We build a 1U network switch that must keep running when a power supply fails.
It has two bays in its back, and we need the plug-in mains power supply that fills them.

1. Volume: 20,000 a year.
2. Power: 100-240 V AC from a standard C13 cord, at 6 A or less. It delivers 12 V, within 3%, at up to 350 W. Two units share the load, and either carries it alone.
3. Swapping: one person changes a unit with bare hands while the switch runs. Nothing may come loose, and a failed unit must not drag down its partner.
4. Bay: the opening is 109 mm wide and 42 mm high. Seen from behind the switch, from the opening's middle and the bay's floor, the wall has M3 threads 59 mm left, 15.5 up, and 59 right, 25.5 up. A guide hole for a 4 mm pin is 59 right, 35 up; it must engage before the socket.
5. Socket: its mouth is 238.5 mm behind the wall's outer face, centred 14 right, 5.8 up. It takes a card edge 48 mm wide and 1.6 thick, 6 mm deep, and needs up to 60 N to enter or leave.
6. Grip: it bears a straight pull of 150 N. Once the unit is fastened, nothing except the cord stands more than 20 mm out from the wall.
7. Air: it arrives from inside the switch at up to 45 °C and leaves at the back, at most 20 K warmer. The direction is marked on the unit.
8. Safety: at least 6.4 mm along any circuit-board surface between mains and output; 0.1 ohm or less from the cord's earth to any metal that can be touched.
9. Signals: a lamp at the back shows that the unit runs, and the switch is told of a cooling fault.
10. Mass: 1.5 kg or less.
11. Maker: a sheet-metal and electronics shop. Its press tools cannot strike symbols into sheet, and final assembly is by hand.

**Design reasoning**

**Current and heat first**

At 350 W the output carries 350 / 12 = 29 A. I allow 46 W of loss at low mains, so the input is (350 + 46) / 100 = 4.0 A if the current follows the voltage. A plain rectifier and capacitor takes its current in peaks. At a power factor of about 0.6 that makes 6.6 A, over the limit. So a boost stage comes first and charges a 220 uF capacitor to about 390 V. A resonant half bridge and a transformer then isolate and step down, and synchronous rectifiers make the 12 V.

For 46 W at a rise of 15 K the air flow is 46 / (1.2 x 1005 x 15) = 2.5 l/s. Two 40 x 40 x 15 fans, each 6.6 l/s in free air, start from five times that; how much the resistance of a packed case leaves has yet to be measured.

**Forty-millimetre fans in thirty-nine millimetres**

The 42 mm opening allows a body 41 high. With 1 mm sheet above and below, 39 is clear inside and the fans are 40. I pierce a window in cover and floor at each fan, so that it reaches 0.5 into each sheet.

Where do the fans go? At the front, the inlet's 27 mm body and two fans need 107 across, and the case has 103.7 inside. At the rear, the 48 mm tongue and two fans need 128. So they stand in the middle and cut through the board. Side by side, their two notches of 41.5 would leave a neck of 17 in a board 100 wide, and all the power crosses it. I stagger them instead, one on the right at 113.5 from the front and one on the left at 189. The board is then 58.5 wide at each notch.

Staggered fans need a Z-shaped bulkhead between suction and pressure. That is the fan carrier, two plates joined by a slanting web, moulded in flame-retardant PC-ABS with 1.6 walls. The web passes over the board, and a foam strip closes the 3.5 gap beneath it. Air enters the rear grille, passes the secondary heat sink, goes through the fans and leaves over the transformer and the primary sink.

**A case that opens upward**

A closed tube with everything slid in from one end would be stiff, but 40 mm fans cannot slide through 39 mm. So the base is a channel and the cover drops over it with skirts 13 deep. The base is 105.7 wide outside and the cover 106 inside, 0.15 of play a side. Faceplate and grille close the ends.

All four are 1 mm steel from progressive dies, which suit this volume and ask for one thickness and small equal bends. Base and cover are struck outer face up, so their burrs lie inside; the other two are tumbled. Their steel comes to about 79 cm3 x 7.85 = 0.62 kg. Sheet of 1.5 mm would add 0.3 kg and use up the whole mass allowance. A 1 mm sheet holds only two turns of M3, so the ten case threads are press-in nuts. Base, cover and grille are galvanised strip. The faceplate is DC01, plated and painted after its guide pin is welded on.

The faceplate has 43 slots with about 850 mm2 open, so air leaves at 2.5 l/s / 850 mm2 = 3 m/s. The dies strike no symbols, so the airflow arrow is a die-cut label in a shallow sunk field of the cover.

**Getting it out with the switch running**

A fixed loop within 20 mm of the wall would leave 20 - 1 - 6.5 = 12.5 mm for fingers behind a 6.5 rod. So the handle folds. It turns on 2 mm pins in two slotted posts 55 apart, hangs flat when stowed and swings out to 91.5 degrees, where the posts' bridges stop it. A sprung ball in each post drops into a seat in the handle's end and keeps it out. For 150 N at mid-span, taken as a simple beam, the rod sees 150 x 55 / 4 / 27 = 76 MPa, a third of the yield of S235. If one post takes the whole pull, its weakest section, beside the pin hole, sees 150 / 5.3 = 28 MPa.

Each thumbscrew has 5 of travel. Loose, a spring holds its tip 0.2 inside the ear; tight, it reaches 4.8 into the switch's wall. The knob's rolled lip catches a flange on the ferrule, so the screw cannot fall out. The ferrule's bore lets it float 0.25 each way to find its thread.

The guide pin is 8 long and the fingers enter by 6, so the pin leads by 2. One short finger mates last and breaks first. It enables the output, so the power fingers do not part under load. Back-to-back output transistors cut a failed unit off from its partner.

**Mains beside earthed steel**

The board stands 5 above the case's underside on six standoffs. Lead tails end at 3.0, which is 1.5 above a 0.5 polycarbonate liner on the floor. The liner folds up both walls on the mains side, and a second film covers the roof there. On the board I keep a barrier of 8 mm free of copper in every layer, crossed only by isolating parts. The controllers sit on an upright card, 54 x 28, whose edge a fork on the carrier steadies.

The power devices are screwed to two extruded aluminium sinks with five fins each. The primary one takes 6 + 2 + 3 x 3 = 17 W on 5 x 2 x 14 x 76 = 10,600 mm2 of fin. The inlet, fans, magnetics, semiconductors and all screws but the thumbscrews are bought.

**Order of assembly**

Standoffs, earth stud and nuts go into the base, then liner and foam. The board arrives soldered, with sinks and card, and is screwed down; the earth lug follows. Posts, balls, handle and pins are built upright in a nest and bolted to the faceplate, which also takes the thumbscrews, inlet and lamp. The front is screwed to the base and wired. The fans, already on their carrier, drop in from above and two screws through the walls hold them. Grille, cover and labels finish it.

**Check against the brief**

1. Volume: met; the sheet and moulded pieces have their own tools, and hand work is left to assembly.
2. Input: the C14 inlet takes a C13 cord; the current is calculated at 4.0 A, to be tested. The output droops from 12.1 to 11.8 V by design so that two units share; tolerance and sharing are to be tested.
3. Swapping: bare hands and no loose pieces, met, with about ten turns a screw. Isolation of a failed unit is to be tested.
4. Bay: met. The body is 108 x 41.1 with its labels, and screws and pin sit on the given centres.
5. Socket: met. The tongue enters by 6, and the body stops 1.5 short of the socket's mouth. The 60 N goes into six board screws, 10 N each.
6. Grip: 14 mm from the wall when fastened with the handle folded, met. Rod and posts bear 150 N by these sums; the pins, and above all the slotted 1 mm faceplate round the posts, need a pull test.
7. Air: marked, met. The rise is 15 K if 2.5 l/s flows, or 17 K in the thinner air at 45 °C; flow and sink temperatures are to be tested at 45 °C.
8. Safety: 8 mm is set for the board's barrier, to be checked on the finished copper layout. The earth path has several screwed joints and is to be tested.
9. Signals: the lamp is met. Each fan has a speed lead; the report to the switch is to be tested.
10. Mass: about 1.2 kg by estimate, to be weighed.

Two weak spots stay open. There are no back-flow flaps, so air can return through a stopped fan; the unit reports it and shuts down if a sink gets too hot. A run at 350 W and 45 °C with one fan stopped must show, before release, whether the carrier needs flaps. And the case has no gaskets: overlapping earthed seams alone keep radiated interference in. If it measures too high, the seams need spring contacts or conductive gaskets.

design.py (build123d, millimetres) builds the pieces and their assembly, and ends with product, the parts list, where each made piece names the folder of its shop programs. Part 1 of 2:

FILE: design.py
"""Hot-swap AC power supply for a 1U network switch: 100-240 V in, 12 V 29 A out."""
import math

from build123d import *


# Case. The faceplate's front is y = 0.
W, H, L = 108, 41, 238
T, BEND_R = 1, 0.8  # all sheet, and its inside radius
BEND = BEND_R + T
SEAM_Y = 10.3  # front edge of cover and floor
SKIRT_Y = 12  # where the cover's skirts begin
SKIRT = 13  # their depth
NEST = 0.15  # play on each side between parts that go into each other
BASE_W = W - 2 * (T + NEST)
WALL_X = BASE_W / 2 - T  # the walls' inner faces
WALL_Y, WALL_LOW, WALL_TOP = 1.4, 2.5, 39  # the base's walls reach forward between the faceplate's flanges
WINDOW = (41, 16)
FLOOR_WINDOW = (38.6, 16)  # the fans reach half a sheet into the floor too
DIMPLE_Y, DIMPLE_D, DIMPLE_H = 174.5, 3, 1
PANEL_Y, PANEL, PANEL_H = 147, (17, 33), 0.4  # sunk field round the airflow arrow
ARROW = [(0, -13), (5.8, -3.3), (3, -3.3), (3, 7.5), (-3, 7.5), (-3, -3.3), (-5.8, -3.3)]  # a die-cut label in that field, as the die takes no mark there
M3, M3_CLEAR, M3_CORE = 3, 3.4, 2.5
SINK_D, SINK_HOLE = 6, 4.6  # countersinks
CLINCH_HOLE = 4.2  # for the self-clinching M3 nuts
LIP_SCREWS = [(-36, 15.3), (36, 15.3)]
SIDE_SCREW = (140, 33)  # y, z
GRILLE_SCREWS = [(231, 33), (231, 13)]  # y, z

# Faceplate
JOGGLE_Y, JOGGLE_ANGLE = 7.9, 30  # the flanges step in under cover and floor
LIP_W, LIP_Y = 101, 20.5
EAR_X, EAR_R = 63.5, 1
THUMBS = [(-59, 15.5), (59, 25.5)]  # x, z
GUIDE_AT, GUIDE_D, GUIDE_L = (59, 35), 4, 8  # pin behind the right ear: it keys the module to its bay
EAR_HOLE, EAR_SINK = 4.4, 5.2
INLET_AT, INLET_CUT = (-36.5, 26.3), (27.5, 20)
INLET_PINS = [((-7, -2), 12), ((7, -2), 12), ((0, 2), 15)]  # IEC 60320 C14: line, neutral, and the longer earth pin
LAMP_AT, LAMP_HOLE = (-3.7, 32.8), 6.4
SLOT_L, SLOT_H, SLOT_X, SLOT_Z, SLOT_PITCH = 10, 2.2, -17.2, 34.8, (12.3, 4.35)
SLOT_FIRST_ROW, SLOT_ROWS = [3, 2, 0, 0, 0, 0], 8  # inlet, post and lamp take the upper left
SLOT_CUT = {(0, row): (1.4, 0) for row in range(3, 8)} | {(4, row): (0, 0.8) for row in range(3)}  # shortened at the left, right
SLOT_CUT |= {(5, 0): (4.4, 0), (5, 1): (6, 0), (5, 2): (4.4, 0)}

# Rear grille
GRILLE_W, GRILLE_H, GRILLE_TAB, GRILLE_TAB_H = 2 * (WALL_X - NEST), H - 2 * T - 0.2, 13, 36
VENT, VENT_PITCH, VENT_GRID, VENT_Z = 4.5, 6, (16, 5), 24
CARD_WINDOW_H = 4

# Handle and posts
POST_X, POST_Z, POST_SPAN = -14.2, 30, 55
POST_D, POST_L, POST_SLOT, POST_SLOT_BACK, POST_NOSE = 7, 13, 4.2, 1.2, 2.5
STUD_D, STUD_L, RELIEF_D, RELIEF_L = 4, 6, 3.1, 1.1  # M4
PILOT_D, PILOT_FLATS, PILOT_L, PILOT_PLAY = 5.5, 4.2, 0.8, 0.1  # centres and keys the post in the faceplate
PIVOT = 9.5
PIN_D, PIN_HOLE, PIN_HEAD = 2, 2.1, (3, 0.6)
ROD_D, ROD_R, DROP = 6.5, 9.5, 24
SWING = [-5, 91.5]  # the neck meets the post at both ends
NECK_D, NECK_END, NECK_ROOT, NECK_CHAMFER = 4, 2.2, 3.8, 0.7
DETENT_D, DETENT_DEEP = 1.4, 0.4  # seat of the ball when the handle is out
BALL_D = 2.5
BALL_BORE, BALL_FLOOR = 2.6, 1.3
BALL_AT = PIVOT - NECK_D / 2 - BALL_D / 2
DETENT_SPRING = {"wire": 0.35, "outer": 2.4, "active_coils": 5, "free_length": 5.4, "fitted_length": 4.03}

# Captive thumbscrews, measured outward from the ear
TRAVEL = 5
FERRULE_D, FERRULE_L = 5.4, 7.7
FLANGE_D, FLANGE_T, FERRULE_BORE, LEDGE, FERRULE_HOLE, TAIL_D = 6.3, 0.8, 4.3, 0.8, 3.5, 4.3  # the screw floats 0.25 each way
KNOB_D, KNOB_FROM, KNOB_TO, KNOB_TAPER, KNOB_EYE, KNOB_CHAMFER = 8, 6.2, 17.2, 1.2, 4.9, 0.3
KNOB_BORE, KNOB_SEAT, KNOB_LIP = 6.8, 6.2, 5.9
FLUTES, FLUTE_DEEP = 30, 0.2
HEAD_AT, HEAD_D, HEAD_T = FERRULE_L + TRAVEL, 6.25, 2.5
BOSS_D, BOSS_TO = 4.8, 17
SCREW_TIP, THREAD_TO, SHANK_D = -0.8, 8, 2.7  # M3; when loose, its tip lies inside the ear
CROSS = (3.4, 0.8, 1.6)  # recess: span, width, depth
THUMB_SPRING = {"wire": 0.35, "outer": 4.1, "active_coils": 8, "free_length": 15.5, "fitted_length": HEAD_AT - LEDGE}

# Fans, and the carrier that parts their suction side from their pressure side
FAN, FAN_T, FAN_FLANGE = 40, 15, 3
FAN_PITCH, FAN_BORE, FAN_HUB = 32, 37.4, 20  # 40 mm fan standard
FANS = [(30.6, 113.5), (-30.6, 189)]  # x, y
FAN_Z = H / 2
FAN_SCREWS, FAN_PEGS = ([(side * FAN_PITCH / 2, way * FAN_PITCH / 2) for side in (-1, 1)] for way in (-1, 1))  # screwed below, located above
PEG_D, PEG_L = 3.3, 2.8
CARRIER_T, CARRIER_X, CARRIER_GAP = 1.6, (9.5, WALL_X - NEST), 0.2
CARRIER_TOP = H - T - CARRIER_GAP
CARRIER_BORE, CARRIER_BORE_H = 36, 32
PLATE_Y = [y - FAN_T / 2 - CARRIER_T for _, y in FANS]  # the plates' front faces; fans and leads lie behind them
WEB_Y = [PLATE_Y[0] + CARRIER_T, PLATE_Y[1]]
LUG, LUG_Z, LUG_HOLE, LUG_DEEP = (9.5, 4.2, 6), 33, 2.5, 7.7  # a lug before each plate is screwed to its wall
LUG_Y = [y + CARRIER_T - LUG[2] / 2 for y in PLATE_Y]
TONGUE, FORK, FORK_GAP = (8, 8, 1.4), (1.5, 2.5, 4), 2
SEAL_W, SEAL_T = 10, 5  # foam under the board, squeezed to 3.5

# Board
BOARD_Z, BOARD_T, BOARD_X, BOARD_Y = 5, 1.6, 50, (22, 236)
BOARD_TOP = BOARD_Z + BOARD_T
CARD_X, CARD_W, CARD_END, CARD_LEAD = 14, 48, 245.5, 1.5
CARD_DEEP = GUIDE_L - 2  # how far they enter their socket: the guide pin leads by 2
FAN_NOTCH_X, FAN_NOTCH_L, EARTH_NOTCH = 8.5, 25, (-28, 38)
STANDOFFS, STANDOFF_D = [(45, 28), (-45, 80), (45, 133), (-45, 133), (45, 228), (-45, 228)], 4.2
BOARD_HOLE, BOARD_R = 3.2, 1
EARTH_AT, EARTH_STUD_L, WASHER_T, RING_T = (-45, 28), 8, 0.6, 0.75
LINER_T, LINER_HOLE = 0.5, 4.6
FLAPS, FLAP_TOP = {1: (24, 96), -1: (40, 128)}, 38.5  # the liner is folded up each wall, from y to y
ROOF = [(-50, 22), (50, 22), (50, 102), (3, 102), (3, 123), (-50, 123)]  # film under the cover, over the mains side
CLIPS, CLIP_Z = (66, 118), 34  # hold the lamp's leads to the left wall

# Heat sinks and the large parts
SPINE_X, SPINE_T, FOOT_W = 22, 4, 6
FOOT_BACK, FOOT_STEP = 1.5, 3  # the foot stands back from the devices' pads
FOOT_X, SENSOR_X, SENSOR_Z, SENSOR_T = FOOT_BACK + FOOT_W / 2, SPINE_X + FOOT_BACK + FOOT_W, 3.4, 0.5
FIN_T, FIN_L, FIN_Z, FIN_PITCH, FINS = 1.6, 14, 7.6, 5.6, 5
DEVICE_Z, DEVICE_TAB, FOOT_TAP, FOOT_DRILL = 16, 2.7, 5.5, 6.5
BRIDGE_Y, BRIDGE_T, BOOST_DIODE_Y = 35, 3.5, 68
HIGH_FETS_Y, LOW_FETS_Y = [55, 81, 94], [170, 183, 196, 209]
PRIMARY_SINK = {"from": 24, "to": 100, "devices": [BRIDGE_Y, BOOST_DIODE_Y, *HIGH_FETS_Y], "feet": [48.5, 87.5], "sensor": 61.5}
SECONDARY_SINK = {"from": 164.5, "to": 216, "devices": LOW_FETS_Y, "feet": [176.5, 202.5], "sensor": 189.5}  # its fins begin behind the near fan's plug
SENSORS = [(SENSOR_X, sink["sensor"]) for sink in (PRIMARY_SINK, SECONDARY_SINK)]
SINK_FEET = [(SPINE_X + FOOT_X, y) for y in PRIMARY_SINK["feet"] + SECONDARY_SINK["feet"]]
FILTER_AT, BOOST_AT, BULK_AT, TRANSFORMER_AT = (-4, 35), (-5, 74), (-14, 104), (-31, 155)
CONTROL, CONTROL_AT = (54, 28), (44, 73)  # the upright control card: size, and the middle of its row of pins
PIN_PITCH, PIN_STRIP, PIN_RISE = 2.54, 2.5, 4
CONTROL_X = CONTROL_AT[0] + (PIN_STRIP + BOARD_T) / 2  # the card's middle plane
LEAD_L = 3.6
LEADS = {  # x, y, diameter, in the order of the pins
    "fet": [(-2.75, 2.54, 0.9), (-6.35, 0, 0.9), (-2.75, -2.54, 0.9)],
    "diode": [(-2.75, 2.54, 0.9), (-2.75, -2.54, 0.9)],
    "bridge": [(-2.5, y, 1.2) for y in (7.62, 2.54, -2.54, -7.62)],
    "filter": [(-5, -7.5, 1), (5, -7.5, 1), (-5, 7.5, 1), (5, 7.5, 1)],
    "boost": [(-10, 0, 1.2), (10, 0, 1.2)],
    "bulk": [(5, 0, 1.7), (-5, 0, 1.7)],
    "transformer": [(9, -14, 1), (-1, -14, 1), (10, 14, 2.4), (0, 14, 2.4), (-10, 14, 2.4)],
    "header": [(0, k * PIN_PITCH, 0.8) for k in (*range(-6, 5), 7, 8)],  # two pins are left out for creepage
    "sensor": [(3.5, 6.5, 0.7), (6, 6.5, 0.7)],
}
CONTROL_HOLES = [(-y, PIN_RISE, d) for _, y, d in LEADS["header"]]
LEAD_PLAY = 0.3
SOLDERED = [("bridge", (SPINE_X, BRIDGE_Y)), ("diode", (SPINE_X, BOOST_DIODE_Y)), *[("fet", (SPINE_X, y)) for y in HIGH_FETS_Y + LOW_FETS_Y],
            ("filter", FILTER_AT), ("boost", BOOST_AT), ("bulk", BULK_AT), ("transformer", TRANSFORMER_AT), ("header", CONTROL_AT),
            *[("sensor", at) for at in SENSORS]]
HEADERS = {"mains": (-44, 44), "lamp": (-11, 161.5), "near fan": (41, 162), "far fan": (-30, 208)}

LABEL_T, LABEL_R = 0.1, 1.2
LABELS = {"rating": ((72, 51.5), (0, 50.8)), "serial": ((73, 26.5), (0, 90.5)), "part": ((36, 16.5), (-18.7, 112.3)), "airflow": ((13, 7.5), (-54.5, 5.9))}

UP = (Align.CENTER, Align.CENTER, Align.MIN)
DOWN = (Align.CENTER, Align.CENTER, Align.MAX)


def bent_strip(plane, middle, thickness=T, radius=BEND_R):
    """Section of a bent sheet, from the corners of its middle line."""
    with BuildSketch(plane) as section:
        with BuildLine():
            FilletPolyline(*middle, radius=radius + thickness / 2)
        trace(line_width=thickness)
    return section.sketch


def turned(*half_section):
    """Solid of revolution about z, from (diameter, z) corners."""
    with BuildPart() as solid:
        with BuildSketch(Plane.XZ):
            Polygon(*[(d / 2, z) for d, z in half_section], align=None)
        revolve(axis=Axis.Z)
    return solid.part


def flatted(d, flats):
    """A circle with a flat above and below."""
    with BuildSketch() as shape:
        Circle(d / 2)
        Rectangle(d + 1, flats, mode=Mode.INTERSECT)
    return shape.sketch


def clinch_holes(seats):
    with Locations(*seats):
        Hole(CLINCH_HOLE / 2, T)


def countersink(*planes):
    """Each plane lies on the sheet's outer face and looks outward."""
    with Locations(*planes):
        CounterSinkHole(SINK_HOLE / 2, SINK_D / 2, depth=T, counter_sink_angle=90)


def both_sides(half_width, y, z, way=1):
    return [Plane((side * half_width, y, z), z_dir=(side * way, 0, 0)) for side in (-1, 1)]


# The clinch nuts' seats lie on the sheets' inner faces and look inward
LIP_NUTS = [Plane((x, y, z), z_dir=(0, 0, way)) for z, way in ((2 * T, 1), (H - 2 * T, -1)) for x, y in LIP_SCREWS]
WALL_NUTS = both_sides(WALL_X, *SIDE_SCREW, way=-1)
GRILLE_NUTS = [plane for at in GRILLE_SCREWS for plane in both_sides(GRILLE_W / 2 - T, *at, way=-1)]
CARRIER_SCREWS = [Plane((side * BASE_W / 2, y, LUG_Z), z_dir=(side, 0, 0)) for side, y in zip((1, -1), LUG_Y)]


def vent_slots():
    """Middle (x, z) and length of each slot in the faceplate."""
    slots = []
    for column, first in enumerate(SLOT_FIRST_ROW):
        for row in range(first, SLOT_ROWS):
            left, right = SLOT_CUT.get((column, row), (0, 0))
            slots.append(((SLOT_X + column * SLOT_PITCH[0] + (left - right) / 2, SLOT_Z - row * SLOT_PITCH[1]), SLOT_L - left - right))
    return slots


def make_base():
    x = (BASE_W - T) / 2
    with BuildPart() as base:
        extrude(bent_strip(Plane.XZ.offset(-L), [(-x, WALL_TOP), (-x, T / 2), (x, T / 2), (x, WALL_TOP)]), amount=L - SEAM_Y, dir=(0, -1, 0))
        with Locations((-x, WALL_Y, WALL_LOW), (x, WALL_Y, WALL_LOW)):
            Box(T, SEAM_Y - WALL_Y, WALL_TOP - WALL_LOW, align=(Align.CENTER, Align.MIN, Align.MIN))
        with BuildSketch():
            with Locations(*STANDOFFS):
                Circle(STANDOFF_D / 2)
            with Locations(EARTH_AT):
                Circle(M3 / 2)
            with Locations(*FANS):
                RectangleRounded(*FLOOR_WINDOW, T / 2)
        extrude(amount=T, mode=Mode.SUBTRACT)
        countersink(*[Plane((x, y, 0), z_dir=(0, 0, -1)) for x, y in LIP_SCREWS], *both_sides(BASE_W / 2, *GRILLE_SCREWS[1]), *CARRIER_SCREWS)
        with Locations(*both_sides(BASE_W / 2, *GRILLE_SCREWS[0])):
            Hole(M3_CLEAR / 2, T)
        clinch_holes(WALL_NUTS)
    return base.part


def make_cover():
    x, z = (W - T) / 2, H - T / 2
    with BuildPart() as cover:
        extrude(bent_strip(Plane.XZ.offset(-L), [(-x, H - SKIRT), (-x, z), (x, z), (x, H - SKIRT)]), amount=L - SKIRT_Y, dir=(0, -1, 0))
        with Locations((0, SEAM_Y, H)):
            Box(W - 2 * BEND, SKIRT_Y - SEAM_Y, T, align=(Align.CENTER, Align.MIN, Align.MAX))
        with Locations(*[(x, y, H) for x, y in FANS]):
            Box(*WINDOW, T, align=DOWN, mode=Mode.SUBTRACT)
        for level, mode in ((H - T, Mode.ADD), (H, Mode.SUBTRACT)):  # dimple and arrow field are pressed inward
            with Locations((FANS[1][0], DIMPLE_Y, level)):
                Cone(DIMPLE_D / 2, DIMPLE_D / 2 + DIMPLE_H, DIMPLE_H, align=DOWN, mode=mode)
            with BuildSketch(Plane.XY.offset(level)):
                with Locations((0, PANEL_Y)):
                    RectangleRounded(PANEL[0] + 2 * PANEL_H, PANEL[1] + 2 * PANEL_H, T + PANEL_H)
            extrude(amount=-PANEL_H, taper=45, mode=mode)
        countersink(*[Plane((x, y, H)) for x, y in LIP_SCREWS], *both_sides(W / 2, *SIDE_SCREW), *both_sides(W / 2, *GRILLE_SCREWS[0]))
    return cover.part


def make_faceplate():
    angle = math.radians(JOGGLE_ANGLE)
    step_from = JOGGLE_Y + (BEND_R + T / 2) * math.tan(angle / 2)
    lower = [(LIP_Y, 1.5 * T), (step_from + T / math.tan(angle), 1.5 * T), (step_from, T / 2), (T / 2, T / 2)]
    with BuildPart() as face:
        extrude(bent_strip(Plane.YZ, lower + [(y, H - z) for y, z in reversed(lower)]), amount=W / 2, both=True)
        with Locations(*[(side * (LIP_W + W) / 4, JOGGLE_Y, 0) for side in (-1, 1)]):
            Box((W - LIP_W) / 2, LIP_Y, H, align=(Align.CENTER, Align.MIN, Align.MIN), mode=Mode.SUBTRACT)
        with BuildSketch(Plane.XZ):  # left ear low, right ear high
            with Locations(*[(side * EAR_X / 2, H / 2 + side * (H / 2 - BEND) / 2) for side in (-1, 1)]):
                RectangleRounded(EAR_X, H / 2 - BEND, EAR_R)
        extrude(amount=-T)
        with BuildSketch(Plane.XZ):
            for at, length in vent_slots():
                with Locations(at):
                    SlotOverall(length, SLOT_H)
            with Locations(INLET_AT):
                RectangleRounded(*INLET_CUT, 2)
            with Locations(LAMP_AT):
                Circle(LAMP_HOLE / 2)
            with Locations((POST_X, POST_Z), (POST_X + POST_SPAN, POST_Z)):
                add(flatted(PILOT_D + PILOT_PLAY, PILOT_FLATS + PILOT_PLAY))
        extrude(amount=-T, mode=Mode.SUBTRACT)
        with Locations(*[Plane((x, T, z), z_dir=(0, 1, 0)) for x, z in THUMBS]):
            CounterSinkHole(EAR_HOLE / 2, EAR_SINK / 2, depth=T, counter_sink_angle=90)
        clinch_holes(LIP_NUTS)
    return face.part


def make_grille():
    x, y = (GRILLE_W - T) / 2, L - T / 2
    with BuildPart() as grille:
        extrude(bent_strip(Plane.XY.offset(H / 2), [(-x, L - GRILLE_TAB), (-x, y), (x, y), (x, L - GRILLE_TAB)]), amount=GRILLE_TAB_H / 2, both=True)
        with Locations((0, y, H / 2)):
            Box(GRILLE_W - 2 * BEND, T, GRILLE_H)
        with BuildSketch(Plane.XZ.offset(-L)):
            with Locations((0, VENT_Z)):
                with GridLocations(VENT_PITCH, VENT_PITCH, *VENT_GRID):
                    RectangleRounded(VENT, VENT, T / 2)
            with Locations((CARD_X, BOARD_Z + BOARD_T / 2)):
                RectangleRounded(CARD_W + 2, CARD_WINDOW_H, T / 2)
        extrude(amount=T, mode=Mode.SUBTRACT)
        clinch_holes(GRILLE_NUTS)
    return grille.part


def make_handle():
    """The origin is the left pivot."""
    with BuildPart() as handle:
        with BuildLine(Plane.XZ):
            FilletPolyline((0, -NECK_ROOT), (0, -DROP), (POST_SPAN, -DROP), (POST_SPAN, -NECK_ROOT), radius=ROD_R)
        with BuildSketch(Plane.XY.offset(-NECK_ROOT)):
            Circle(ROD_D / 2)
        sweep()
        with Locations((0, 0), (POST_SPAN, 0)):
            add(turned((0, -NECK_ROOT), (NECK_D, -NECK_ROOT), (NECK_D, NECK_END - NECK_CHAMFER), (NECK_D - 2 * NECK_CHAMFER, NECK_END),
                       (DETENT_D, NECK_END), (0, NECK_END - DETENT_DEEP)))
            Cylinder(PIN_HOLE / 2, ROD_D, rotation=(0, 90, 0), mode=Mode.SUBTRACT)
    return handle.part


def make_post():
    """The shoulder lies on z = 0; the handle folds toward -y."""
    with BuildPart() as post:
        add(turned((0, -STUD_L), (STUD_D - 1, -STUD_L), (STUD_D, 0.5 - STUD_L), (STUD_D, -PILOT_L - RELIEF_L), (RELIEF_D, -PILOT_L - RELIEF_L),
                   (RELIEF_D, -PILOT_L), (PILOT_D, -PILOT_L), (PILOT_D, 0), (POST_D, 0),
                   (POST_D, POST_L), (POST_SLOT, POST_L), (POST_SLOT, PIVOT), (BALL_BORE, PIVOT), (BALL_BORE, BALL_FLOOR), (0, BALL_FLOOR)))
        with GridLocations(0, PILOT_FLATS + 1, 1, 2):  # the pilot's flats
            Box(POST_D, 1, PILOT_L, align=DOWN, mode=Mode.SUBTRACT)
        with BuildSketch(Plane.XZ):  # the neck swings in this window; the bridge in front of it is its stop
            with Locations((0, PIVOT - POST_SLOT_BACK / 2)):
                SlotCenterToCenter(POST_SLOT_BACK, POST_SLOT, rotation=90)
        extrude(amount=POST_D, both=True, mode=Mode.SUBTRACT)
        with Locations((0, 0, PIVOT)):
            Box(POST_SLOT, POST_D, POST_L, align=(Align.CENTER, Align.MAX, Align.MIN), mode=Mode.SUBTRACT)
            Cylinder(PIN_HOLE / 2, POST_D, rotation=(0, 90, 0), mode=Mode.SUBTRACT)
        with BuildSketch(Plane.YZ):
            Polygon((-POST_D / 2, POST_L - POST_NOSE), (POST_NOSE - POST_D / 2, POST_L), (-POST_D / 2, POST_L), align=None)
        extrude(amount=POST_D, both=True, mode=Mode.SUBTRACT)
    return post.part


def make_pivot_pin():
    """As set, with a head at each end."""
    d, h = PIN_HEAD
    with BuildPart() as pin:
        Cylinder(PIN_D / 2, POST_D)
        with Locations((0, 0, POST_D / 2)):
            Cylinder(d / 2, h, align=UP)
        fillet(pin.edges().sort_by(Axis.Z)[-1], 0.75 * h)
        mirror(about=Plane.XY)
    return pin.part


def make_ferrule():
    """As set: its tail is flared into the ear's countersink."""
    flare = (EAR_SINK - TAIL_D) / 2
    return turned((FERRULE_HOLE, flare - T), (FERRULE_HOLE + 2 * flare, -T), (EAR_SINK, -T), (TAIL_D, flare - T), (TAIL_D, 0), (FERRULE_D, 0),
                  (FERRULE_D, FERRULE_L - FLANGE_T), (FLANGE_D, FERRULE_L - FLANGE_T), (FLANGE_D, FERRULE_L),
                  (FERRULE_BORE, FERRULE_L), (FERRULE_BORE, LEDGE), (FERRULE_HOLE, LEDGE))

def make_knob():
    """As set: its lip is rolled in under the ferrule's flange."""
    lip = FERRULE_L - FLANGE_T
    with BuildPart() as knob:
        add(turned((KNOB_EYE, KNOB_TO), (KNOB_D - 2 * KNOB_CHAMFER, KNOB_TO), (KNOB_D, KNOB_TO - KNOB_CHAMFER), (KNOB_D, KNOB_FROM + KNOB_TAPER),
                   (KNOB_D - KNOB_TAPER, KNOB_FROM), (KNOB_LIP, KNOB_FROM), (KNOB_LIP, lip), (KNOB_BORE, lip), (KNOB_BORE, HEAD_AT),
                   (KNOB_SEAT, HEAD_AT), (KNOB_SEAT, HEAD_AT + HEAD_T), (KNOB_EYE, HEAD_AT + HEAD_T)))
        with BuildSketch():
            with PolarLocations(KNOB_D / 2, FLUTES):
                RegularPolygon(FLUTE_DEEP, 4)
        extrude(amount=KNOB_TO, mode=Mode.SUBTRACT)
    return knob.part


def cross_recess(top):
    span, width, depth = CROSS
    with Locations((0, 0, top)):
        Box(span, width, depth, align=DOWN, mode=Mode.SUBTRACT)
        Box(width, span, depth, align=DOWN, mode=Mode.SUBTRACT)


def make_thumbscrew():
    with BuildPart() as screw:
        add(turned((0, SCREW_TIP), (M3 - 0.6, SCREW_TIP), (M3, SCREW_TIP + 0.3), (M3, THREAD_TO), (SHANK_D, THREAD_TO), (SHANK_D, HEAD_AT),
                   (HEAD_D, HEAD_AT), (HEAD_D, HEAD_AT + HEAD_T), (BOSS_D, HEAD_AT + HEAD_T), (BOSS_D, BOSS_TO), (0, BOSS_TO)))
        cross_recess(BOSS_TO)
    return screw.part


def make_tube(outer, inner, length):
    with BuildPart() as tube:
        Cylinder(outer / 2, length, align=UP)
        Hole(inner / 2)
    return tube.part


def make_thumb_spring():
    return make_tube(THUMB_SPRING["outer"], THUMB_SPRING["outer"] - 2 * THUMB_SPRING["wire"], THUMB_SPRING["fitted_length"])


def make_detent_spring():
    return make_tube(DETENT_SPRING["outer"], DETENT_SPRING["outer"] - 2 * DETENT_SPRING["wire"], DETENT_SPRING["fitted_length"])


def make_carrier():
    inner, outer = CARRIER_X
    low, high = BOARD_TOP + CARRIER_GAP, CARRIER_TOP - PANEL_H
    run = Vector(-2 * inner, WEB_Y[1] - WEB_Y[0], 0)
    through = run * (CARRIER_T / run.Y)
    with BuildPart() as carrier:
        with BuildSketch(Plane(Vector(inner, WEB_Y[0]) - through, (1, 0, 0), (0, -1, 0))):  # the web passes over the board; its edges are ridged for draft
            half = CARRIER_T / 2
            Polygon((0, low), (half, low + 0.2), (half, high - 0.2), (0, high), (-half, high - 0.2), (-half, low + 0.2), align=None)
        extrude(amount=(run + 2 * through).length, dir=run)
        for side, (x, _), y, screw in zip((1, -1), FANS, PLATE_Y, CARRIER_SCREWS):
            front = Plane.XZ.offset(-y)
            with BuildSketch(front) as plate:
                with Locations((side * (inner + outer) / 2, T)):
                    Rectangle(outer - inner, CARRIER_TOP - T, align=(Align.CENTER, Align.MIN))
                fillet(plate.vertices(), BEND_R)
                with Locations((x, FAN_Z)):
                    add(flatted(CARRIER_BORE, CARRIER_BORE_H), mode=Mode.SUBTRACT)
            extrude(amount=-CARRIER_T)
            with Locations(*[Location((x + u, y + CARRIER_T, FAN_Z + v), (-90, 0, 0)) for u, v in FAN_SCREWS]):
                Hole(M3_CLEAR / 2, CARRIER_T)
            with Locations(*[Location((x + u, y + CARRIER_T, FAN_Z + v), (-90, 0, 0)) for u, v in FAN_PEGS]):
                Cone(PEG_D / 2, PEG_D / 2 - 0.1, PEG_L, align=UP)
            for amount, taper in ((-CARRIER_T, 0), (LUG[1], 1)):
                with BuildSketch(front):
                    with Locations((side * (outer - LUG[0] / 2), LUG_Z)):
                        Rectangle(LUG[0], LUG[2])
                extrude(amount=amount, taper=taper)
            with Locations(screw):
                Hole(LUG_HOLE / 2, T + NEST + LUG_DEEP)
        with BuildSketch(Plane.XZ.offset(LUG[1] - PLATE_Y[0])):  # this fork steadies the control card's edge
            with Locations((CONTROL_X, LUG_Z)):
                with GridLocations(FORK_GAP + FORK[0], 0, 2, 1):
                    Rectangle(FORK[0], FORK[2])
        extrude(amount=FORK[1], taper=2)
        with BuildSketch(Plane.XZ.offset(-PLATE_Y[1])):  # the cover's dimple bears on this tongue
            with Locations((FANS[1][0], H - T - DIMPLE_H - TONGUE[2] / 2)):
                Rectangle(TONGUE[0], TONGUE[2])
        extrude(amount=TONGUE[1], taper=0.5)
    return carrier.part


def seal_corners():
    x, (near, far) = CARRIER_X[0] + 1, WEB_Y
    return [(x, near), (SEAL_W - x, far), (-x, far), (x - SEAL_W, near)]


def make_seal():
    """Shuts the way under the board, along the carrier's web."""
    with BuildPart() as seal:
        with BuildSketch():
            Polygon(*seal_corners(), align=None)
        extrude(amount=SEAL_T)
    return seal.part


def board_corners(card):
    """Anticlockwise, with a notch for the earth stud and one for each fan."""
    (front, rear), (notch_x, notch_y) = BOARD_Y, EARTH_NOTCH
    near, far = ([(math.copysign(edge, x), y + math.copysign(FAN_NOTCH_L / 2, x) * way) for edge, way in ((BOARD_X, -1), (FAN_NOTCH_X, -1), (FAN_NOTCH_X, 1), (BOARD_X, 1))]
                 for x, y in FANS)
    right, left = CARD_X + CARD_W / 2, CARD_X - CARD_W / 2
    tongue = [(right, rear), (right, CARD_END), (left, CARD_END), (left, rear)] if card else []
    return [(notch_x, front), (BOARD_X, front), *near, (BOARD_X, rear), *tongue, (-BOARD_X, rear), *far, (-BOARD_X, notch_y), EARTH_NOTCH]


def board_outline(card):
    with BuildSketch() as outline:
        Polygon(*board_corners(card), align=None)
        fillet([v for v in outline.vertices() if v.Y < CARD_END], BOARD_R)
        if card:
            chamfer(outline.vertices().group_by(Axis.Y)[-1], CARD_LEAD)
    return outline.sketch


def make_board():
    with BuildPart() as board:
        with BuildSketch():
            add(board_outline(card=True))
            with Locations(*STANDOFFS, *SINK_FEET):
                Circle(BOARD_HOLE / 2, mode=Mode.SUBTRACT)
            for kind, (x, y) in SOLDERED:
                for u, v, d in LEADS[kind]:
                    with Locations((x + u, y + v)):
                        Circle((d + LEAD_PLAY) / 2, mode=Mode.SUBTRACT)
        extrude(amount=BOARD_T)
    return board.part


def control_outline():
    with BuildSketch() as outline:
        RectangleRounded(*CONTROL, BOARD_R, align=(Align.CENTER, Align.MIN))
    return outline.sketch


def make_control_card():
    with BuildPart() as card:
        with BuildSketch():
            add(control_outline())
            for x, y, d in CONTROL_HOLES:
                with Locations((x, y)):
                    Circle((d + LEAD_PLAY) / 2, mode=Mode.SUBTRACT)
        extrude(amount=BOARD_T)
    return card.part


def make_liner():
    with BuildPart() as liner:
        with BuildSketch():
            add(board_outline(card=False))
            with Locations(*STANDOFFS):
                Circle(LINER_HOLE / 2, mode=Mode.SUBTRACT)
        extrude(amount=LINER_T)
        for side, (start, end) in FLAPS.items():
            x, z = side * (WALL_X - LINER_T / 2), LINER_T / 2
            extrude(bent_strip(Plane.XZ.offset(-end), [(side * BOARD_X, z), (x, z), (x, FLAP_TOP - T)], LINER_T, LINER_T), amount=end - start, dir=(0, -1, 0))
    return liner.part


def make_roof_liner():
    with BuildPart() as liner:
        with BuildSketch() as outline:
            Polygon(*ROOF, align=None)
            fillet(outline.vertices(), BOARD_R)
        extrude(amount=LINER_T)
    return liner.part


def sink_section():
    with BuildSketch() as section:
        Rectangle(SPINE_T, FIN_Z + (FINS - 1) * FIN_PITCH + FIN_T / 2, align=Align.MIN)
        Rectangle(FOOT_BACK + FOOT_W, FIN_Z, align=Align.MIN)
        Rectangle(FOOT_BACK, FOOT_STEP, align=Align.MIN, mode=Mode.SUBTRACT)
        with Locations(*[(0, FIN_Z + k * FIN_PITCH) for k in range(FINS)]):
            Rectangle(SPINE_T + FIN_L, FIN_T, align=(Align.MIN, Align.CENTER))
        fillet(section.vertices(), 0.5)
    return section.sketch


def make_sink(sink):
    """The devices' face is x = 0, the foot stands on z = 0."""
    with BuildPart() as part:
        with BuildSketch(Plane.XZ.offset(-sink["to"])):
            add(sink_section())
        extrude(amount=sink["to"] - sink["from"])
        with Locations(*[Plane((0, y, DEVICE_Z), z_dir=(-1, 0, 0)) for y in sink["devices"]]):
            Hole(M3 / 2, SPINE_T)
        with Locations(Plane((0, sink["sensor"], SENSOR_Z), z_dir=(-1, 0, 0))):
            Hole(M3 / 2, FOOT_BACK + FOOT_W)
        with Locations(*[(FOOT_X, y) for y in sink["feet"]]):
            add(turned((0, 0), (M3, 0), (M3, FOOT_TAP), (M3_CORE, FOOT_TAP), (M3_CORE, FOOT_DRILL), (0, FOOT_DRILL + 0.3 * M3_CORE)), mode=Mode.SUBTRACT)
    return part.part


def make_primary_sink():
    return make_sink(PRIMARY_SINK)


def make_secondary_sink():
    return make_sink(SECONDARY_SINK)


def make_label(name):
    with BuildPart() as label:
        with BuildSketch():
            RectangleRounded(*LABELS[name][0], LABEL_R)
        extrude(amount=LABEL_T)
    return label.part


def make_arrow_label():
    with BuildPart() as label:
        with BuildSketch():
            Polygon(*ARROW, align=None)
        extrude(amount=LABEL_T)
    return label.part


# Bought parts

def make_inlet():
    """IEC 60320 C14, snap-in. The flange's back lies on z = 0."""
    cut_w, cut_h = INLET_CUT
    with BuildPart() as inlet:
        with BuildSketch():
            RectangleRounded(30, 22.6, 1)
        extrude(amount=3.5)
        fillet(inlet.edges().group_by(Axis.Z)[-1], 0.4)
        with BuildSketch():
            RectangleRounded(cut_w - 0.4, cut_h - 0.4, 2.3)
        extrude(amount=-16)
        with BuildSketch(Plane.XY.offset(3.5)) as recess:
            Polygon((-12.15, -8.15), (12.15, -8.15), (12.15, 3.4), (7.4, 8.15), (-7.4, 8.15), (-12.15, 3.4), align=None)
            fillet(recess.vertices().group_by(Axis.Y)[0], 2.5)
        extrude(amount=-17, mode=Mode.SUBTRACT)
        with BuildSketch(Plane.XZ):  # snaps
            Polygon((cut_w / 2 - 0.5, -T - 0.05), (cut_w / 2 + 0.7, -T - 0.05), (cut_w / 2 - 0.5, -T - 7), align=None)
            mirror(about=Plane.YZ)
        extrude(amount=4, both=True)
        for (x, y), length in INLET_PINS:
            with Locations((x, y)):
                add(make_inlet_pin(length), mode=Mode.SUBTRACT)
    return inlet.part


def make_inlet_pin(length):
    with BuildPart() as pin:
        with Locations((0, 0, -16)):
            Box(2, 4, 2.5 + length, align=UP)
            Box(0.8, 4, 7, align=DOWN)
        chamfer(pin.edges().group_by(Axis.Z)[-1], 0.6)
    return pin.part


def make_guide_pin():
    """Flangeless pin for capacitor-discharge welding."""
    return turned((0, 0), (GUIDE_D, 0), (GUIDE_D, GUIDE_L - 1), (GUIDE_D - 1.6, GUIDE_L), (0, GUIDE_L))


def make_lamp_holder():
    return turned((5, 1), (7, 1), (7.4, 0.6), (7.4, 0), (6.3, 0), (6.3, -T), (7, -T - 0.05), (6.3, -4), (5, -4))


def make_lamp():
    with BuildPart() as lamp:
        Cylinder(2.9, 1, align=UP)
        Cylinder(2.5, 6.1, align=UP)
        with Locations((0, 0, 6.1)):
            Sphere(2.5)
        Box(3, 0.5, 4, align=DOWN)
    return lamp.part


def make_fan_frame():
    """Air leaves through the face at z = 0."""
    with BuildPart() as frame:
        with BuildSketch(Plane.XY, Plane.XY.offset(FAN_T - FAN_FLANGE)):
            RectangleRounded(FAN, FAN, 2.5)
        extrude(amount=FAN_FLANGE)
        with BuildSketch():
            Circle(FAN / 2)
            with GridLocations(FAN_PITCH, FAN_PITCH, 2, 2):
                Circle(3.5)
        extrude(amount=FAN_T)
        Hole(FAN_BORE / 2)
        with GridLocations(FAN_PITCH, FAN_PITCH, 2, 2):
            Hole(1.75)
        with BuildSketch():  # motor and its struts
            Circle(FAN_HUB / 2)
            with PolarLocations(FAN / 4, 3, start_angle=90):
                Rectangle(FAN / 2 - 1, 2)
        extrude(amount=2)
    return frame.part


def make_fan_rotor():
    with BuildPart() as rotor:
        with BuildSketch(Plane.XY.offset(2.4)):
            Circle(FAN_HUB / 2)
        extrude(amount=FAN_T - 3)
        with PolarLocations(0, 7):
            with Locations(Location((FAN_HUB / 2 - 2, 0, FAN_T / 2 + 1), (35, 0, 0))):
                Box(9.6, 0.8, 12, align=(Align.MIN, Align.CENTER, Align.CENTER))
    return rotor.part


def add_leads(kind, top):
    for x, y, d in LEADS[kind]:
        with Locations((x, y, -LEAD_L)):
            Cylinder(d / 2, LEAD_L + top, align=UP)


def make_to220(kind):
    """TO-220 full pack, its back on x = 0. A transistor's drain lead is formed forward for creepage."""
    with BuildPart() as device:
        with Locations((0, 0, 3.4)):
            Box(DEVICE_TAB, 10.2, 15.9, align=(Align.MAX, Align.CENTER, Align.MIN))
            Box(4.7, 10.2, 9.2, align=(Align.MAX, Align.CENTER, Align.MIN))
            if kind == "fet":
                Box(6.8, 0.9, 0.5, align=(Align.MAX, Align.CENTER, Align.MIN))
        with Locations(Plane((0, 0, DEVICE_Z), z_dir=(1, 0, 0))):
            Hole(1.6)
        add_leads(kind, 3.6)
    return device.part


def make_bridge():
    with BuildPart() as bridge:
        with Locations((0, 0, 2)):
            Box(BRIDGE_T, 22, 18.5, align=(Align.MAX, Align.CENTER, Align.MIN))
        with Locations(Plane((0, 0, DEVICE_Z), z_dir=(1, 0, 0))):
            Hole(1.6)
        add_leads("bridge", 2.5)
    return bridge.part


def make_sensor():
    """Thermistor in a ring lug, its back on x = 0."""
    x, y, _ = LEADS["sensor"][1]
    with BuildPart() as sensor:
        with BuildSketch(Plane.YZ.shift_origin((0, 0, SENSOR_Z))):
            Circle(2.8)
            Rectangle(y, 3, align=(Align.MIN, Align.CENTER))
            Circle(1.6, mode=Mode.SUBTRACT)
        extrude(amount=SENSOR_T)
        with Locations((0, y + 0.5, SENSOR_Z)):
            Box(2.6, 4, 3, align=(Align.MIN, Align.MAX, Align.CENTER))  # bead in its barrel
            Box(x + 0.5, 1, 1, align=(Align.MIN, Align.MAX, Align.CENTER))  # sleeved leads
        add_leads("sensor", SENSOR_Z)
    return sensor.part


def make_wire_clip():
    """Self-adhesive, its back on x = 0."""
    with BuildPart() as clip:
        with BuildSketch(Plane.XZ):
            Polygon((0, -4), (4, -4), (4, 2.5), (1.9, 2.5), (3, 1.3), (3, -2), (1, -2), (1, 4), (0, 4), align=None)
        extrude(amount=5, both=True)
    return clip.part


def make_choke(kind, outer, thick, turn):
    """A wound ring core, upright on its header."""
    with BuildPart() as choke:
        with BuildSketch():
            with Locations((0.35 * outer, 0)):
                RectangleRounded(0.3 * outer, thick, 3)
        ring = revolve(axis=Axis.Y, mode=Mode.PRIVATE)
        with Locations(Rot(0, 0, turn)):
            Box(outer - 2, thick, 2, align=UP)
            add(Pos(0, 0, outer / 2 + 1) * ring)
        add_leads(kind, 1)
    return choke.part


def make_bulk_capacitor():
    with BuildPart() as capacitor:
        Cylinder(15, 30, align=UP)
        fillet(capacitor.edges().filter_by(GeomType.CIRCLE), 1)
        add_leads("bulk", 1)
    return capacitor.part


def make_transformer():
    with BuildPart() as transformer:
        Box(30, 34, 3, align=UP)  # bobbin
        with Locations((0, 0, 14)):
            Box(34, 34, 11)  # ferrite core
            Cylinder(12, 22, rotation=(90, 0, 0))  # windings
        add_leads("transformer", 1)
    return transformer.part


def make_card_header():
    """Right-angle pin header."""
    (_, first, d), (_, last, _) = LEADS["header"][0], LEADS["header"][-1]
    with BuildPart() as pin:
        with BuildLine(Plane.XZ):
            FilletPolyline((0, -LEAD_L), (0, PIN_RISE), (4.4, PIN_RISE), radius=d)
        with BuildSketch(Plane.XY.offset(-LEAD_L)):
            Circle(d / 2)
        sweep()
    with BuildPart() as header:
        with Locations((0, (first + last) / 2)):
            Box(PIN_STRIP, last - first + PIN_PITCH, PIN_STRIP, align=UP)
        with Locations(*[(x, y) for x, y, _ in LEADS["header"]]):
            add(pin.part)
    return header.part


def make_clinch_nut():
    return turned((M3, -0.9), (CLINCH_HOLE, -0.9), (CLINCH_HOLE, 0), (6.3, 0), (6.3, 1.5), (M3, 1.5))


def make_case_screw(length):
    """M3 with an undercut countersunk head, whose top is z = 0."""
    with BuildPart() as screw:
        add(turned((0, 0), (5.6, 0), (5.6, -0.2), (4.2, -0.9), (M3, -0.9), (M3, 0.3 - length), (2.4, -length), (0, -length)))
        cross_recess(0)
    return screw.part


def make_pan_screw(length):
    """ISO 7045 M3."""
    with BuildPart() as screw:
        add(turned((0, 2.4), (5.6, 2.4), (5.6, 0), (M3, 0), (M3, 0.35 - length), (2.3, -length), (0, -length)))
        fillet(screw.edges().sort_by(Axis.Z)[-1], 1.2)
        cross_recess(2.4)
    return screw.part


def make_nut(d, flats, height):
    """ISO 4032."""
    with BuildPart() as nut:
        with BuildSketch():
            RegularPolygon(flats / 2, 6, major_radius=False)
            Circle(d / 2, mode=Mode.SUBTRACT)
        extrude(amount=height)
    return nut.part


def make_earth_lug():
    with BuildPart() as lug:
        Cylinder(2.85, RING_T, align=UP)
        Box(5, 2.8, RING_T, align=(Align.MIN, Align.CENTER, Align.MIN))
        Hole(1.6)
        with Locations(Location((4.2, 0, 1.65), (0, 90, 0))):
            add(make_tube(3.3, 1.8, 4.8))
    return lug.part


def on_face(x, z, out=0):
    """A place on the faceplate, with z toward the user."""
    return Location((x, -out, z), (90, 0, 0))


def on_board(x, y):
    return Pos(x, y, BOARD_TOP)


def on_fan(fan, x=0, z=0, y=0, way=1):
    return Location((fan[0] + x, fan[1] + y, FAN_Z + z), (-90 * way, 0, 0))


def copies(name, *numbers):
    """Names of copies: the first so many, or those from one number to another."""
    return [f"{name}-{k}" for k in range(numbers[0] if numbers[1:] else 1, numbers[-1] + 1)]


def put(names, way, travel):
    return {"put": names.split(", ") if isinstance(names, str) else names, "from": way, "travel": travel}


def poles(name, step_x, step_y, height):
    """Where the wires of a plug end on the board."""
    x, y = HEADERS[name]
    return [[x + k * step_x, y + k * step_y, BOARD_TOP + height] for k in range(3)]


def lead(finish, d, *points):
    """An insulated wire inside the case, through (point, direction) pairs."""
    return {"d": d, "finish": finish, "through": [["frame", at, way] for at, way in points]}


if __name__ == "__main__":
    POSTS = [POST_X, POST_X + POST_SPAN]
    SIDES = [*both_sides(W / 2, *SIDE_SCREW), *both_sides(BASE_W / 2, *GRILLE_SCREWS[1])]
    CASE_SCREWS = [*[Plane((x, y, z), z_dir=(0, 0, way)) for z, way in ((H, 1), (0, -1)) for x, y in LIP_SCREWS], *SIDES]
    FAN_BOLTS = [(fan, x, z) for fan in FANS for x, z in FAN_SCREWS]
    DEVICES = [(y, BRIDGE_T if y == BRIDGE_Y else DEVICE_TAB) for y in PRIMARY_SINK["devices"] + SECONDARY_SINK["devices"]]
    post, pin, ferrule, knob, thumbscrew = make_post(), make_pivot_pin(), make_ferrule(), make_knob(), make_thumbscrew()
    fan_frame, fan_rotor, fet, case_screw = make_fan_frame(), make_fan_rotor(), make_to220("fet"), make_case_screw(4)
    screw_6, screw_8, screw_20, nut = make_pan_screw(6), make_pan_screw(8), make_pan_screw(20), make_nut(M3, 5.5, 2.4)
    assembly = Compound(children=[
        Pos() * make_base(),  # Base-1

        Pos() * make_cover(),  # Cover-1
        Pos() * make_faceplate(),  # Faceplate-1
        Location((GUIDE_AT[0], T, GUIDE_AT[1]), (-90, 0, 0)) * make_guide_pin(),  # Guide pin-1
        Pos() * make_grille(),  # Rear grille-1
        *[Location(plane) * case_screw for plane in CASE_SCREWS],  # Case screw
        *[Location(plane) * make_case_screw(5) for plane in both_sides(W / 2, *GRILLE_SCREWS[0])],  # Long case screw
        *[Location(plane) * make_clinch_nut() for plane in LIP_NUTS + WALL_NUTS + GRILLE_NUTS],  # Clinch nut
        Pos(POST_X, -PIVOT, POST_Z) * make_handle(),  # Handle-1
        *[on_face(x, POST_Z) * post for x in POSTS],  # Handle post
        *[on_face(x, POST_Z, -T - WASHER_T) * make_tube(8, 4.3, WASHER_T) for x in POSTS],  # Post washer
        *[on_face(x, POST_Z, -T - WASHER_T - 3.2) * make_nut(STUD_D, 7, 3.2) for x in POSTS],  # Post nut
        *[Location((x, -PIVOT, POST_Z), (0, turn, 0)) * pin for x, turn in zip(POSTS, (-90, 90))],  # Pivot pin
        *[on_face(x, POST_Z, BALL_AT) * Sphere(BALL_D / 2) for x in POSTS],  # Detent ball
        *[on_face(x, POST_Z, BALL_FLOOR) * make_detent_spring() for x in POSTS],  # Detent spring
        *[on_face(*at) * ferrule for at in THUMBS],  # Ferrule
        *[on_face(*at) * knob for at in THUMBS],  # Knob
        *[on_face(*at) * thumbscrew for at in THUMBS],  # Thumb screw
        *[on_face(*at, LEDGE) * make_thumb_spring() for at in THUMBS],  # Thumb spring
        on_face(*INLET_AT) * make_inlet(),  # Inlet-1
        *[on_face(*INLET_AT) * Pos(at) * make_inlet_pin(length) for at, length in INLET_PINS[:2]],  # Inlet pin
        on_face(*INLET_AT) * Pos(INLET_PINS[2][0]) * make_inlet_pin(INLET_PINS[2][1]),  # Inlet earth pin-1
        on_face(*LAMP_AT) * make_lamp_holder(),  # Lamp holder-1
        on_face(*LAMP_AT, -5) * make_lamp(),  # LED-1
        Pos() * make_carrier(),  # Fan carrier-1
        *[on_fan(fan, y=-FAN_T / 2) * fan_frame for fan in FANS],  # Fan frame
        *[on_fan(fan, y=-FAN_T / 2) * fan_rotor for fan in FANS],  # Fan rotor
        *[on_fan(*bolt, -FAN_T / 2 - CARRIER_T, -1) * screw_20 for bolt in FAN_BOLTS],  # Fan screw
        *[on_fan(*bolt, FAN_T / 2) * nut for bolt in FAN_BOLTS],  # Fan nut
        *[Location(plane) * make_case_screw(8) for plane in CARRIER_SCREWS],  # Carrier screw
        Pos(0, 0, T) * make_liner(),  # Liner-1
        Pos(0, 0, H - T - LINER_T) * make_roof_liner(),  # Roof liner-1
        Pos(0, 0, T + LINER_T) * make_seal(),  # Foam strip-1
        *[Pos(LINER_T - WALL_X, y, CLIP_Z) * make_wire_clip() for y in CLIPS],  # Wire clip
        *[Pos(at) * make_tube(STANDOFF_D, M3, BOARD_Z) for at in STANDOFFS],  # Standoff
        Pos(0, 0, BOARD_Z) * make_board(),  # Main board-1
        *[on_board(*at) * screw_6 for at in STANDOFFS],  # Board screw
        on_board(SPINE_X, 0) * make_primary_sink(),  # Primary heat sink-1
        on_board(SPINE_X, 0) * make_secondary_sink(),  # Secondary heat sink-1
        *[Location((x, y, BOARD_Z), (180, 0, 0)) * screw_6 for x, y in SINK_FEET],  # Sink screw
        on_board(SPINE_X, BRIDGE_Y) * make_bridge(),  # Bridge rectifier-1
        on_board(SPINE_X, BOOST_DIODE_Y) * make_to220("diode"),  # Boost diode-1
        *[on_board(SPINE_X, y) * fet for y in HIGH_FETS_Y],  # Primary MOSFET
        *[on_board(SPINE_X, y) * fet for y in LOW_FETS_Y],  # Secondary MOSFET
        *[on_board(SPINE_X - tab, y) * Location((0, 0, DEVICE_Z), (0, -90, 0)) * screw_8 for y, tab in DEVICES],  # Device screw
        *[on_board(*at) * make_sensor() for at in SENSORS],  # Thermistor
        *[on_board(*at) * Location((SENSOR_T, 0, SENSOR_Z), (0, 90, 0)) * screw_6 for at in SENSORS],  # Thermistor screw
        on_board(*FILTER_AT) * make_choke("filter", 24, 14, 90),  # Filter choke-1
        on_board(*BOOST_AT) * make_choke("boost", 29, 16, 0),  # Boost choke-1
        on_board(*BULK_AT) * make_bulk_capacitor(),  # Bulk capacitor-1
        on_board(*TRANSFORMER_AT) * make_transformer(),  # Transformer-1
        on_board(*CONTROL_AT) * make_card_header(),  # Card header-1
        on_board(*CONTROL_AT) * Location(Plane((PIN_STRIP / 2 + BOARD_T, 0, 0), (0, -1, 0), (-1, 0, 0))) * make_control_card(),  # Control card-1
        Pos(EARTH_AT) * Cylinder(M3 / 2, EARTH_STUD_L, align=UP),  # Earth stud-1
        *[Pos(*EARTH_AT, z) * make_tube(6, 3.2, WASHER_T) for z in (T, T + WASHER_T + RING_T)],  # Toothed washer
        Pos(*EARTH_AT, T + WASHER_T) * make_earth_lug(),  # Earth lug-1
        Pos(*EARTH_AT, T + 2 * WASHER_T + RING_T) * nut,  # Earth nut-1
        Pos(*LABELS["rating"][1], H) * make_label("rating"),  # Rating label-1
        Pos(*LABELS["serial"][1], H) * make_label("serial"),  # Serial label-1
        Pos(*LABELS["part"][1], H) * make_label("part"),  # Part label-1
        on_face(*LABELS["airflow"][1]) * make_label("airflow"),  # Airflow label-1
        Pos(0, PANEL_Y, H - PANEL_H) * make_arrow_label(),  # Arrow label-1
    ])

    RIGHT, LEFT, REAR, FRONT, ABOVE, BELOW = [1, 0, 0], [-1, 0, 0], [0, 1, 0], [0, -1, 0], [0, 0, 1], [0, 0, -1]
    HANDS = [(1, "left"), (2, "right")]
    INLET_NAME = "IEC 60320 C14 appliance inlet, 10 A 250 V, snap-in, 1 mm panel"
    FAN_NAME = "axial fan 40 x 40 x 15, 12 V 3 W, 14 CFM, 115 Pa, ball bearings, tacho lead"
    SHEET = {"material": "galvanised steel DX51D", "finish": "zinc steel"}
    tab = [[INLET_AT[0] + x, 22, INLET_AT[1] + z] for (x, z), _ in INLET_PINS]
    header = {"mains": poles("mains", 0, 7.92, 16), "lamp": poles("lamp", 2, 0, 0), **{fan: poles(fan, 2, 0, 6) for fan in ("near fan", "far fan")}}
    product = {
        "name": "Hot-swap AC power supply, 350 W, 12 V",
        "yearly": 20000,
        "part_of": "network switch",
        "pieces": {
            "Base": {"folder": "base", **SHEET},
            "Cover": {"folder": "cover", **SHEET},
            "Rear grille": {"folder": "grille", **SHEET},
            "Faceplate": {"folder": "faceplate", "material": "steel DC01", "finish": "black paint"},  # flanges and back stay bright zinc
            "Handle": {"folder": "handle", "material": "mild steel S235", "finish": "black paint"},  # the necks stay bright zinc
            "Handle post": {"folder": "post", "material": "free-cutting steel 11SMnPb30", "finish": "nickel"},
            "Pivot pin": {"folder": "pivot_pin", "material": "cold-heading steel C10C", "finish": "nickel", "set": True},
            "Detent spring": {"folder": "detent_spring", "material": "spring steel"},
            "Ferrule": {"folder": "ferrule", "material": "stainless steel 304", "finish": "stainless steel", "set": True},
            "Knob": {"folder": "knob", "material": "aluminium 6061-T4", "finish": "aluminium", "set": True},
            "Thumb screw": {"folder": "thumbscrew", "material": "cold-heading steel C10C", "finish": "nickel"},
            "Thumb spring": {"folder": "thumb_spring", "material": "spring steel"},
            "Fan carrier": {"folder": "carrier", "material": "PC-ABS V0", "finish": "black plastic"},
            "Liner": {"folder": "liner", "material": "PC V0", "finish": "black plastic"},
            "Roof liner": {"folder": "roof_liner", "material": "PC V0", "finish": "black plastic"},
            "Foam strip": {"folder": "foam_strip", "material": "foam", "finish": "black foam"},  # a flame-retardant, closed-cell grade
            "Main board": {"folder": "board", "material": "FR4"},
            "Control card": {"folder": "control_card", "material": "FR4"},
            "Primary heat sink": {"folder": "primary_sink", "material": "aluminium 6063-T6", "finish": "aluminium"},
            "Secondary heat sink": {"folder": "secondary_sink", "material": "aluminium 6063-T6", "finish": "aluminium"},
            **{f"{name.capitalize()} label": {"folder": f"{name}_label", "material": "PET", "finish": "white plastic"} for name in LABELS},
            "Arrow label": {"folder": "arrow_label", "material": "PET", "finish": "grey plastic"},
            **{name: {"bought": f"countersunk screw M3 x {length}, undercut head, cross recess, locking patch", "material": "steel", "finish": "zinc steel",
                      "threads": [{"male": True, "d": M3, "pitch": 0.5, "from": [0, 0, -0.9], "to": [0, 0, -length]}]} for name, length in (("Case screw", 4), ("Long case screw", 5))},
            "Carrier screw": {"bought": "thread-forming screw for plastics 3 x 8, undercut countersunk head, cross recess", "material": "steel", "finish": "zinc steel",
                              "threads": [{"male": True, "d": M3, "pitch": -1.1, "from": [0, 0, -0.9], "to": [0, 0, -8]}]},
            "Clinch nut": {"bought": "CLINCH M3"},
            # the five kinds of pan-head screw are bought with a locking patch, which their standard's name leaves out
            "Board screw": {"bought": "ISO7045 M3x6"},
            "Sink screw": {"bought": "ISO7045 M3x6"},
            "Device screw": {"bought": "ISO7045 M3x8"},
            "Thermistor screw": {"bought": "ISO7045 M3x6"},
            "Fan screw": {"bought": "ISO7045 M3x20"},
            "Fan nut": {"bought": "ISO4032 M3"},
            "Earth nut": {"bought": "ISO4032 M3"},
            "Post nut": {"bought": "ISO4032 M4"},
            "Standoff": {"bought": f"STANDOFF M3x{BOARD_Z}"},
            "Earth stud": {"bought": f"STUD M3x{EARTH_STUD_L}"},
            "Guide pin": {"bought": "weld pin 4 x 8, flangeless, pointed", "material": "stainless steel 304", "finish": "stainless steel"},
            "Detent ball": {"bought": f"BALL {BALL_D}"},
            "LED": {"bought": "LED 5", "finish": "dark green plastic"},
            "Lamp holder": {"bought": "panel clip for a 5 mm LED, snap-in", "material": "PA6 V0", "finish": "black plastic", "grams": 0.1},
            "Toothed washer": {"bought": "toothed lock washer DIN 6798 A 3.2", "material": "steel", "finish": "zinc steel"},
            "Post washer": {"bought": "toothed lock washer DIN 6798 A 4.3", "material": "steel", "finish": "zinc steel"},
            "Earth lug": {"bought": "crimp ring terminal M3, bare, 0.5-1.5 mm2", "material": "copper", "finish": "tin", "grams": 0.4},
            "Inlet": {"bought": INLET_NAME, "material": "PA6 V0", "finish": "black plastic", "grams": 7},
            "Inlet pin": {"bought": INLET_NAME, "material": "brass", "finish": "nickel", "grams": 1.2},
            "Inlet earth pin": {"bought": INLET_NAME, "material": "brass", "finish": "nickel", "grams": 1.4},
            "Fan frame": {"bought": FAN_NAME, "material": "PBT-GF30 V0", "finish": "black plastic", "grams": 13},
            "Fan rotor": {"bought": FAN_NAME, "material": "PBT-GF30 V0", "finish": "black plastic", "grams": 9},
            "Bridge rectifier": {"bought": "bridge rectifier GBU8J, 600 V 8 A, loss 6 W", "material": "epoxy", "finish": "black plastic", "grams": 4},
            "Boost diode": {"bought": "SiC diode 600 V 6 A, TO-220 full pack, loss 2 W", "material": "epoxy", "finish": "black plastic", "grams": 2},
            "Primary MOSFET": {"bought": "MOSFET 650 V 190 mOhm, TO-220 full pack, loss 3 W", "material": "epoxy", "finish": "black plastic", "grams": 2},
            "Secondary MOSFET": {"bought": "MOSFET 40 V 2 mOhm, TO-220 full pack, loss 2 W", "material": "epoxy", "finish": "black plastic", "grams": 2},
            "Thermistor": {"bought": "NTC thermistor 100k, B 4190, insulated 1.5 kV in an M3 ring lug", "material": "copper", "finish": "tin", "grams": 0.5},
            "Wire clip": {"bought": "self-adhesive wire clip 10 x 8", "material": "PA6 V0", "finish": "white plastic", "grams": 0.2},
            "Filter choke": {"bought": "common-mode choke 2 x 4 mH 6 A, loss 1 W", "material": "ferrite", "finish": "copper", "grams": 25},
            "Boost choke": {"bought": "boost choke 500 uH 6 A, loss 3 W", "material": "iron powder", "finish": "copper", "grams": 55},
            "Card header": {"bought": "right-angle pin header, 2.54 pitch, 15 places, 13 pins",
                            "material": "brass", "finish": "black plastic", "grams": 1},  # brass pins in a nylon bar
            "Bulk capacitor": {"bought": "electrolytic capacitor 220 uF 450 V, snap-in, 30 x 30", "material": "aluminium", "finish": "dark blue plastic", "grams": 32},
            "Transformer": {"bought": "resonant transformer 32:2+2 turns, ETD34, 55 uH leakage, 300 uH magnetising, reinforced insulation, loss 5 W",
                            "material": "ferrite", "finish": "yellow plastic", "grams": 75},
        },
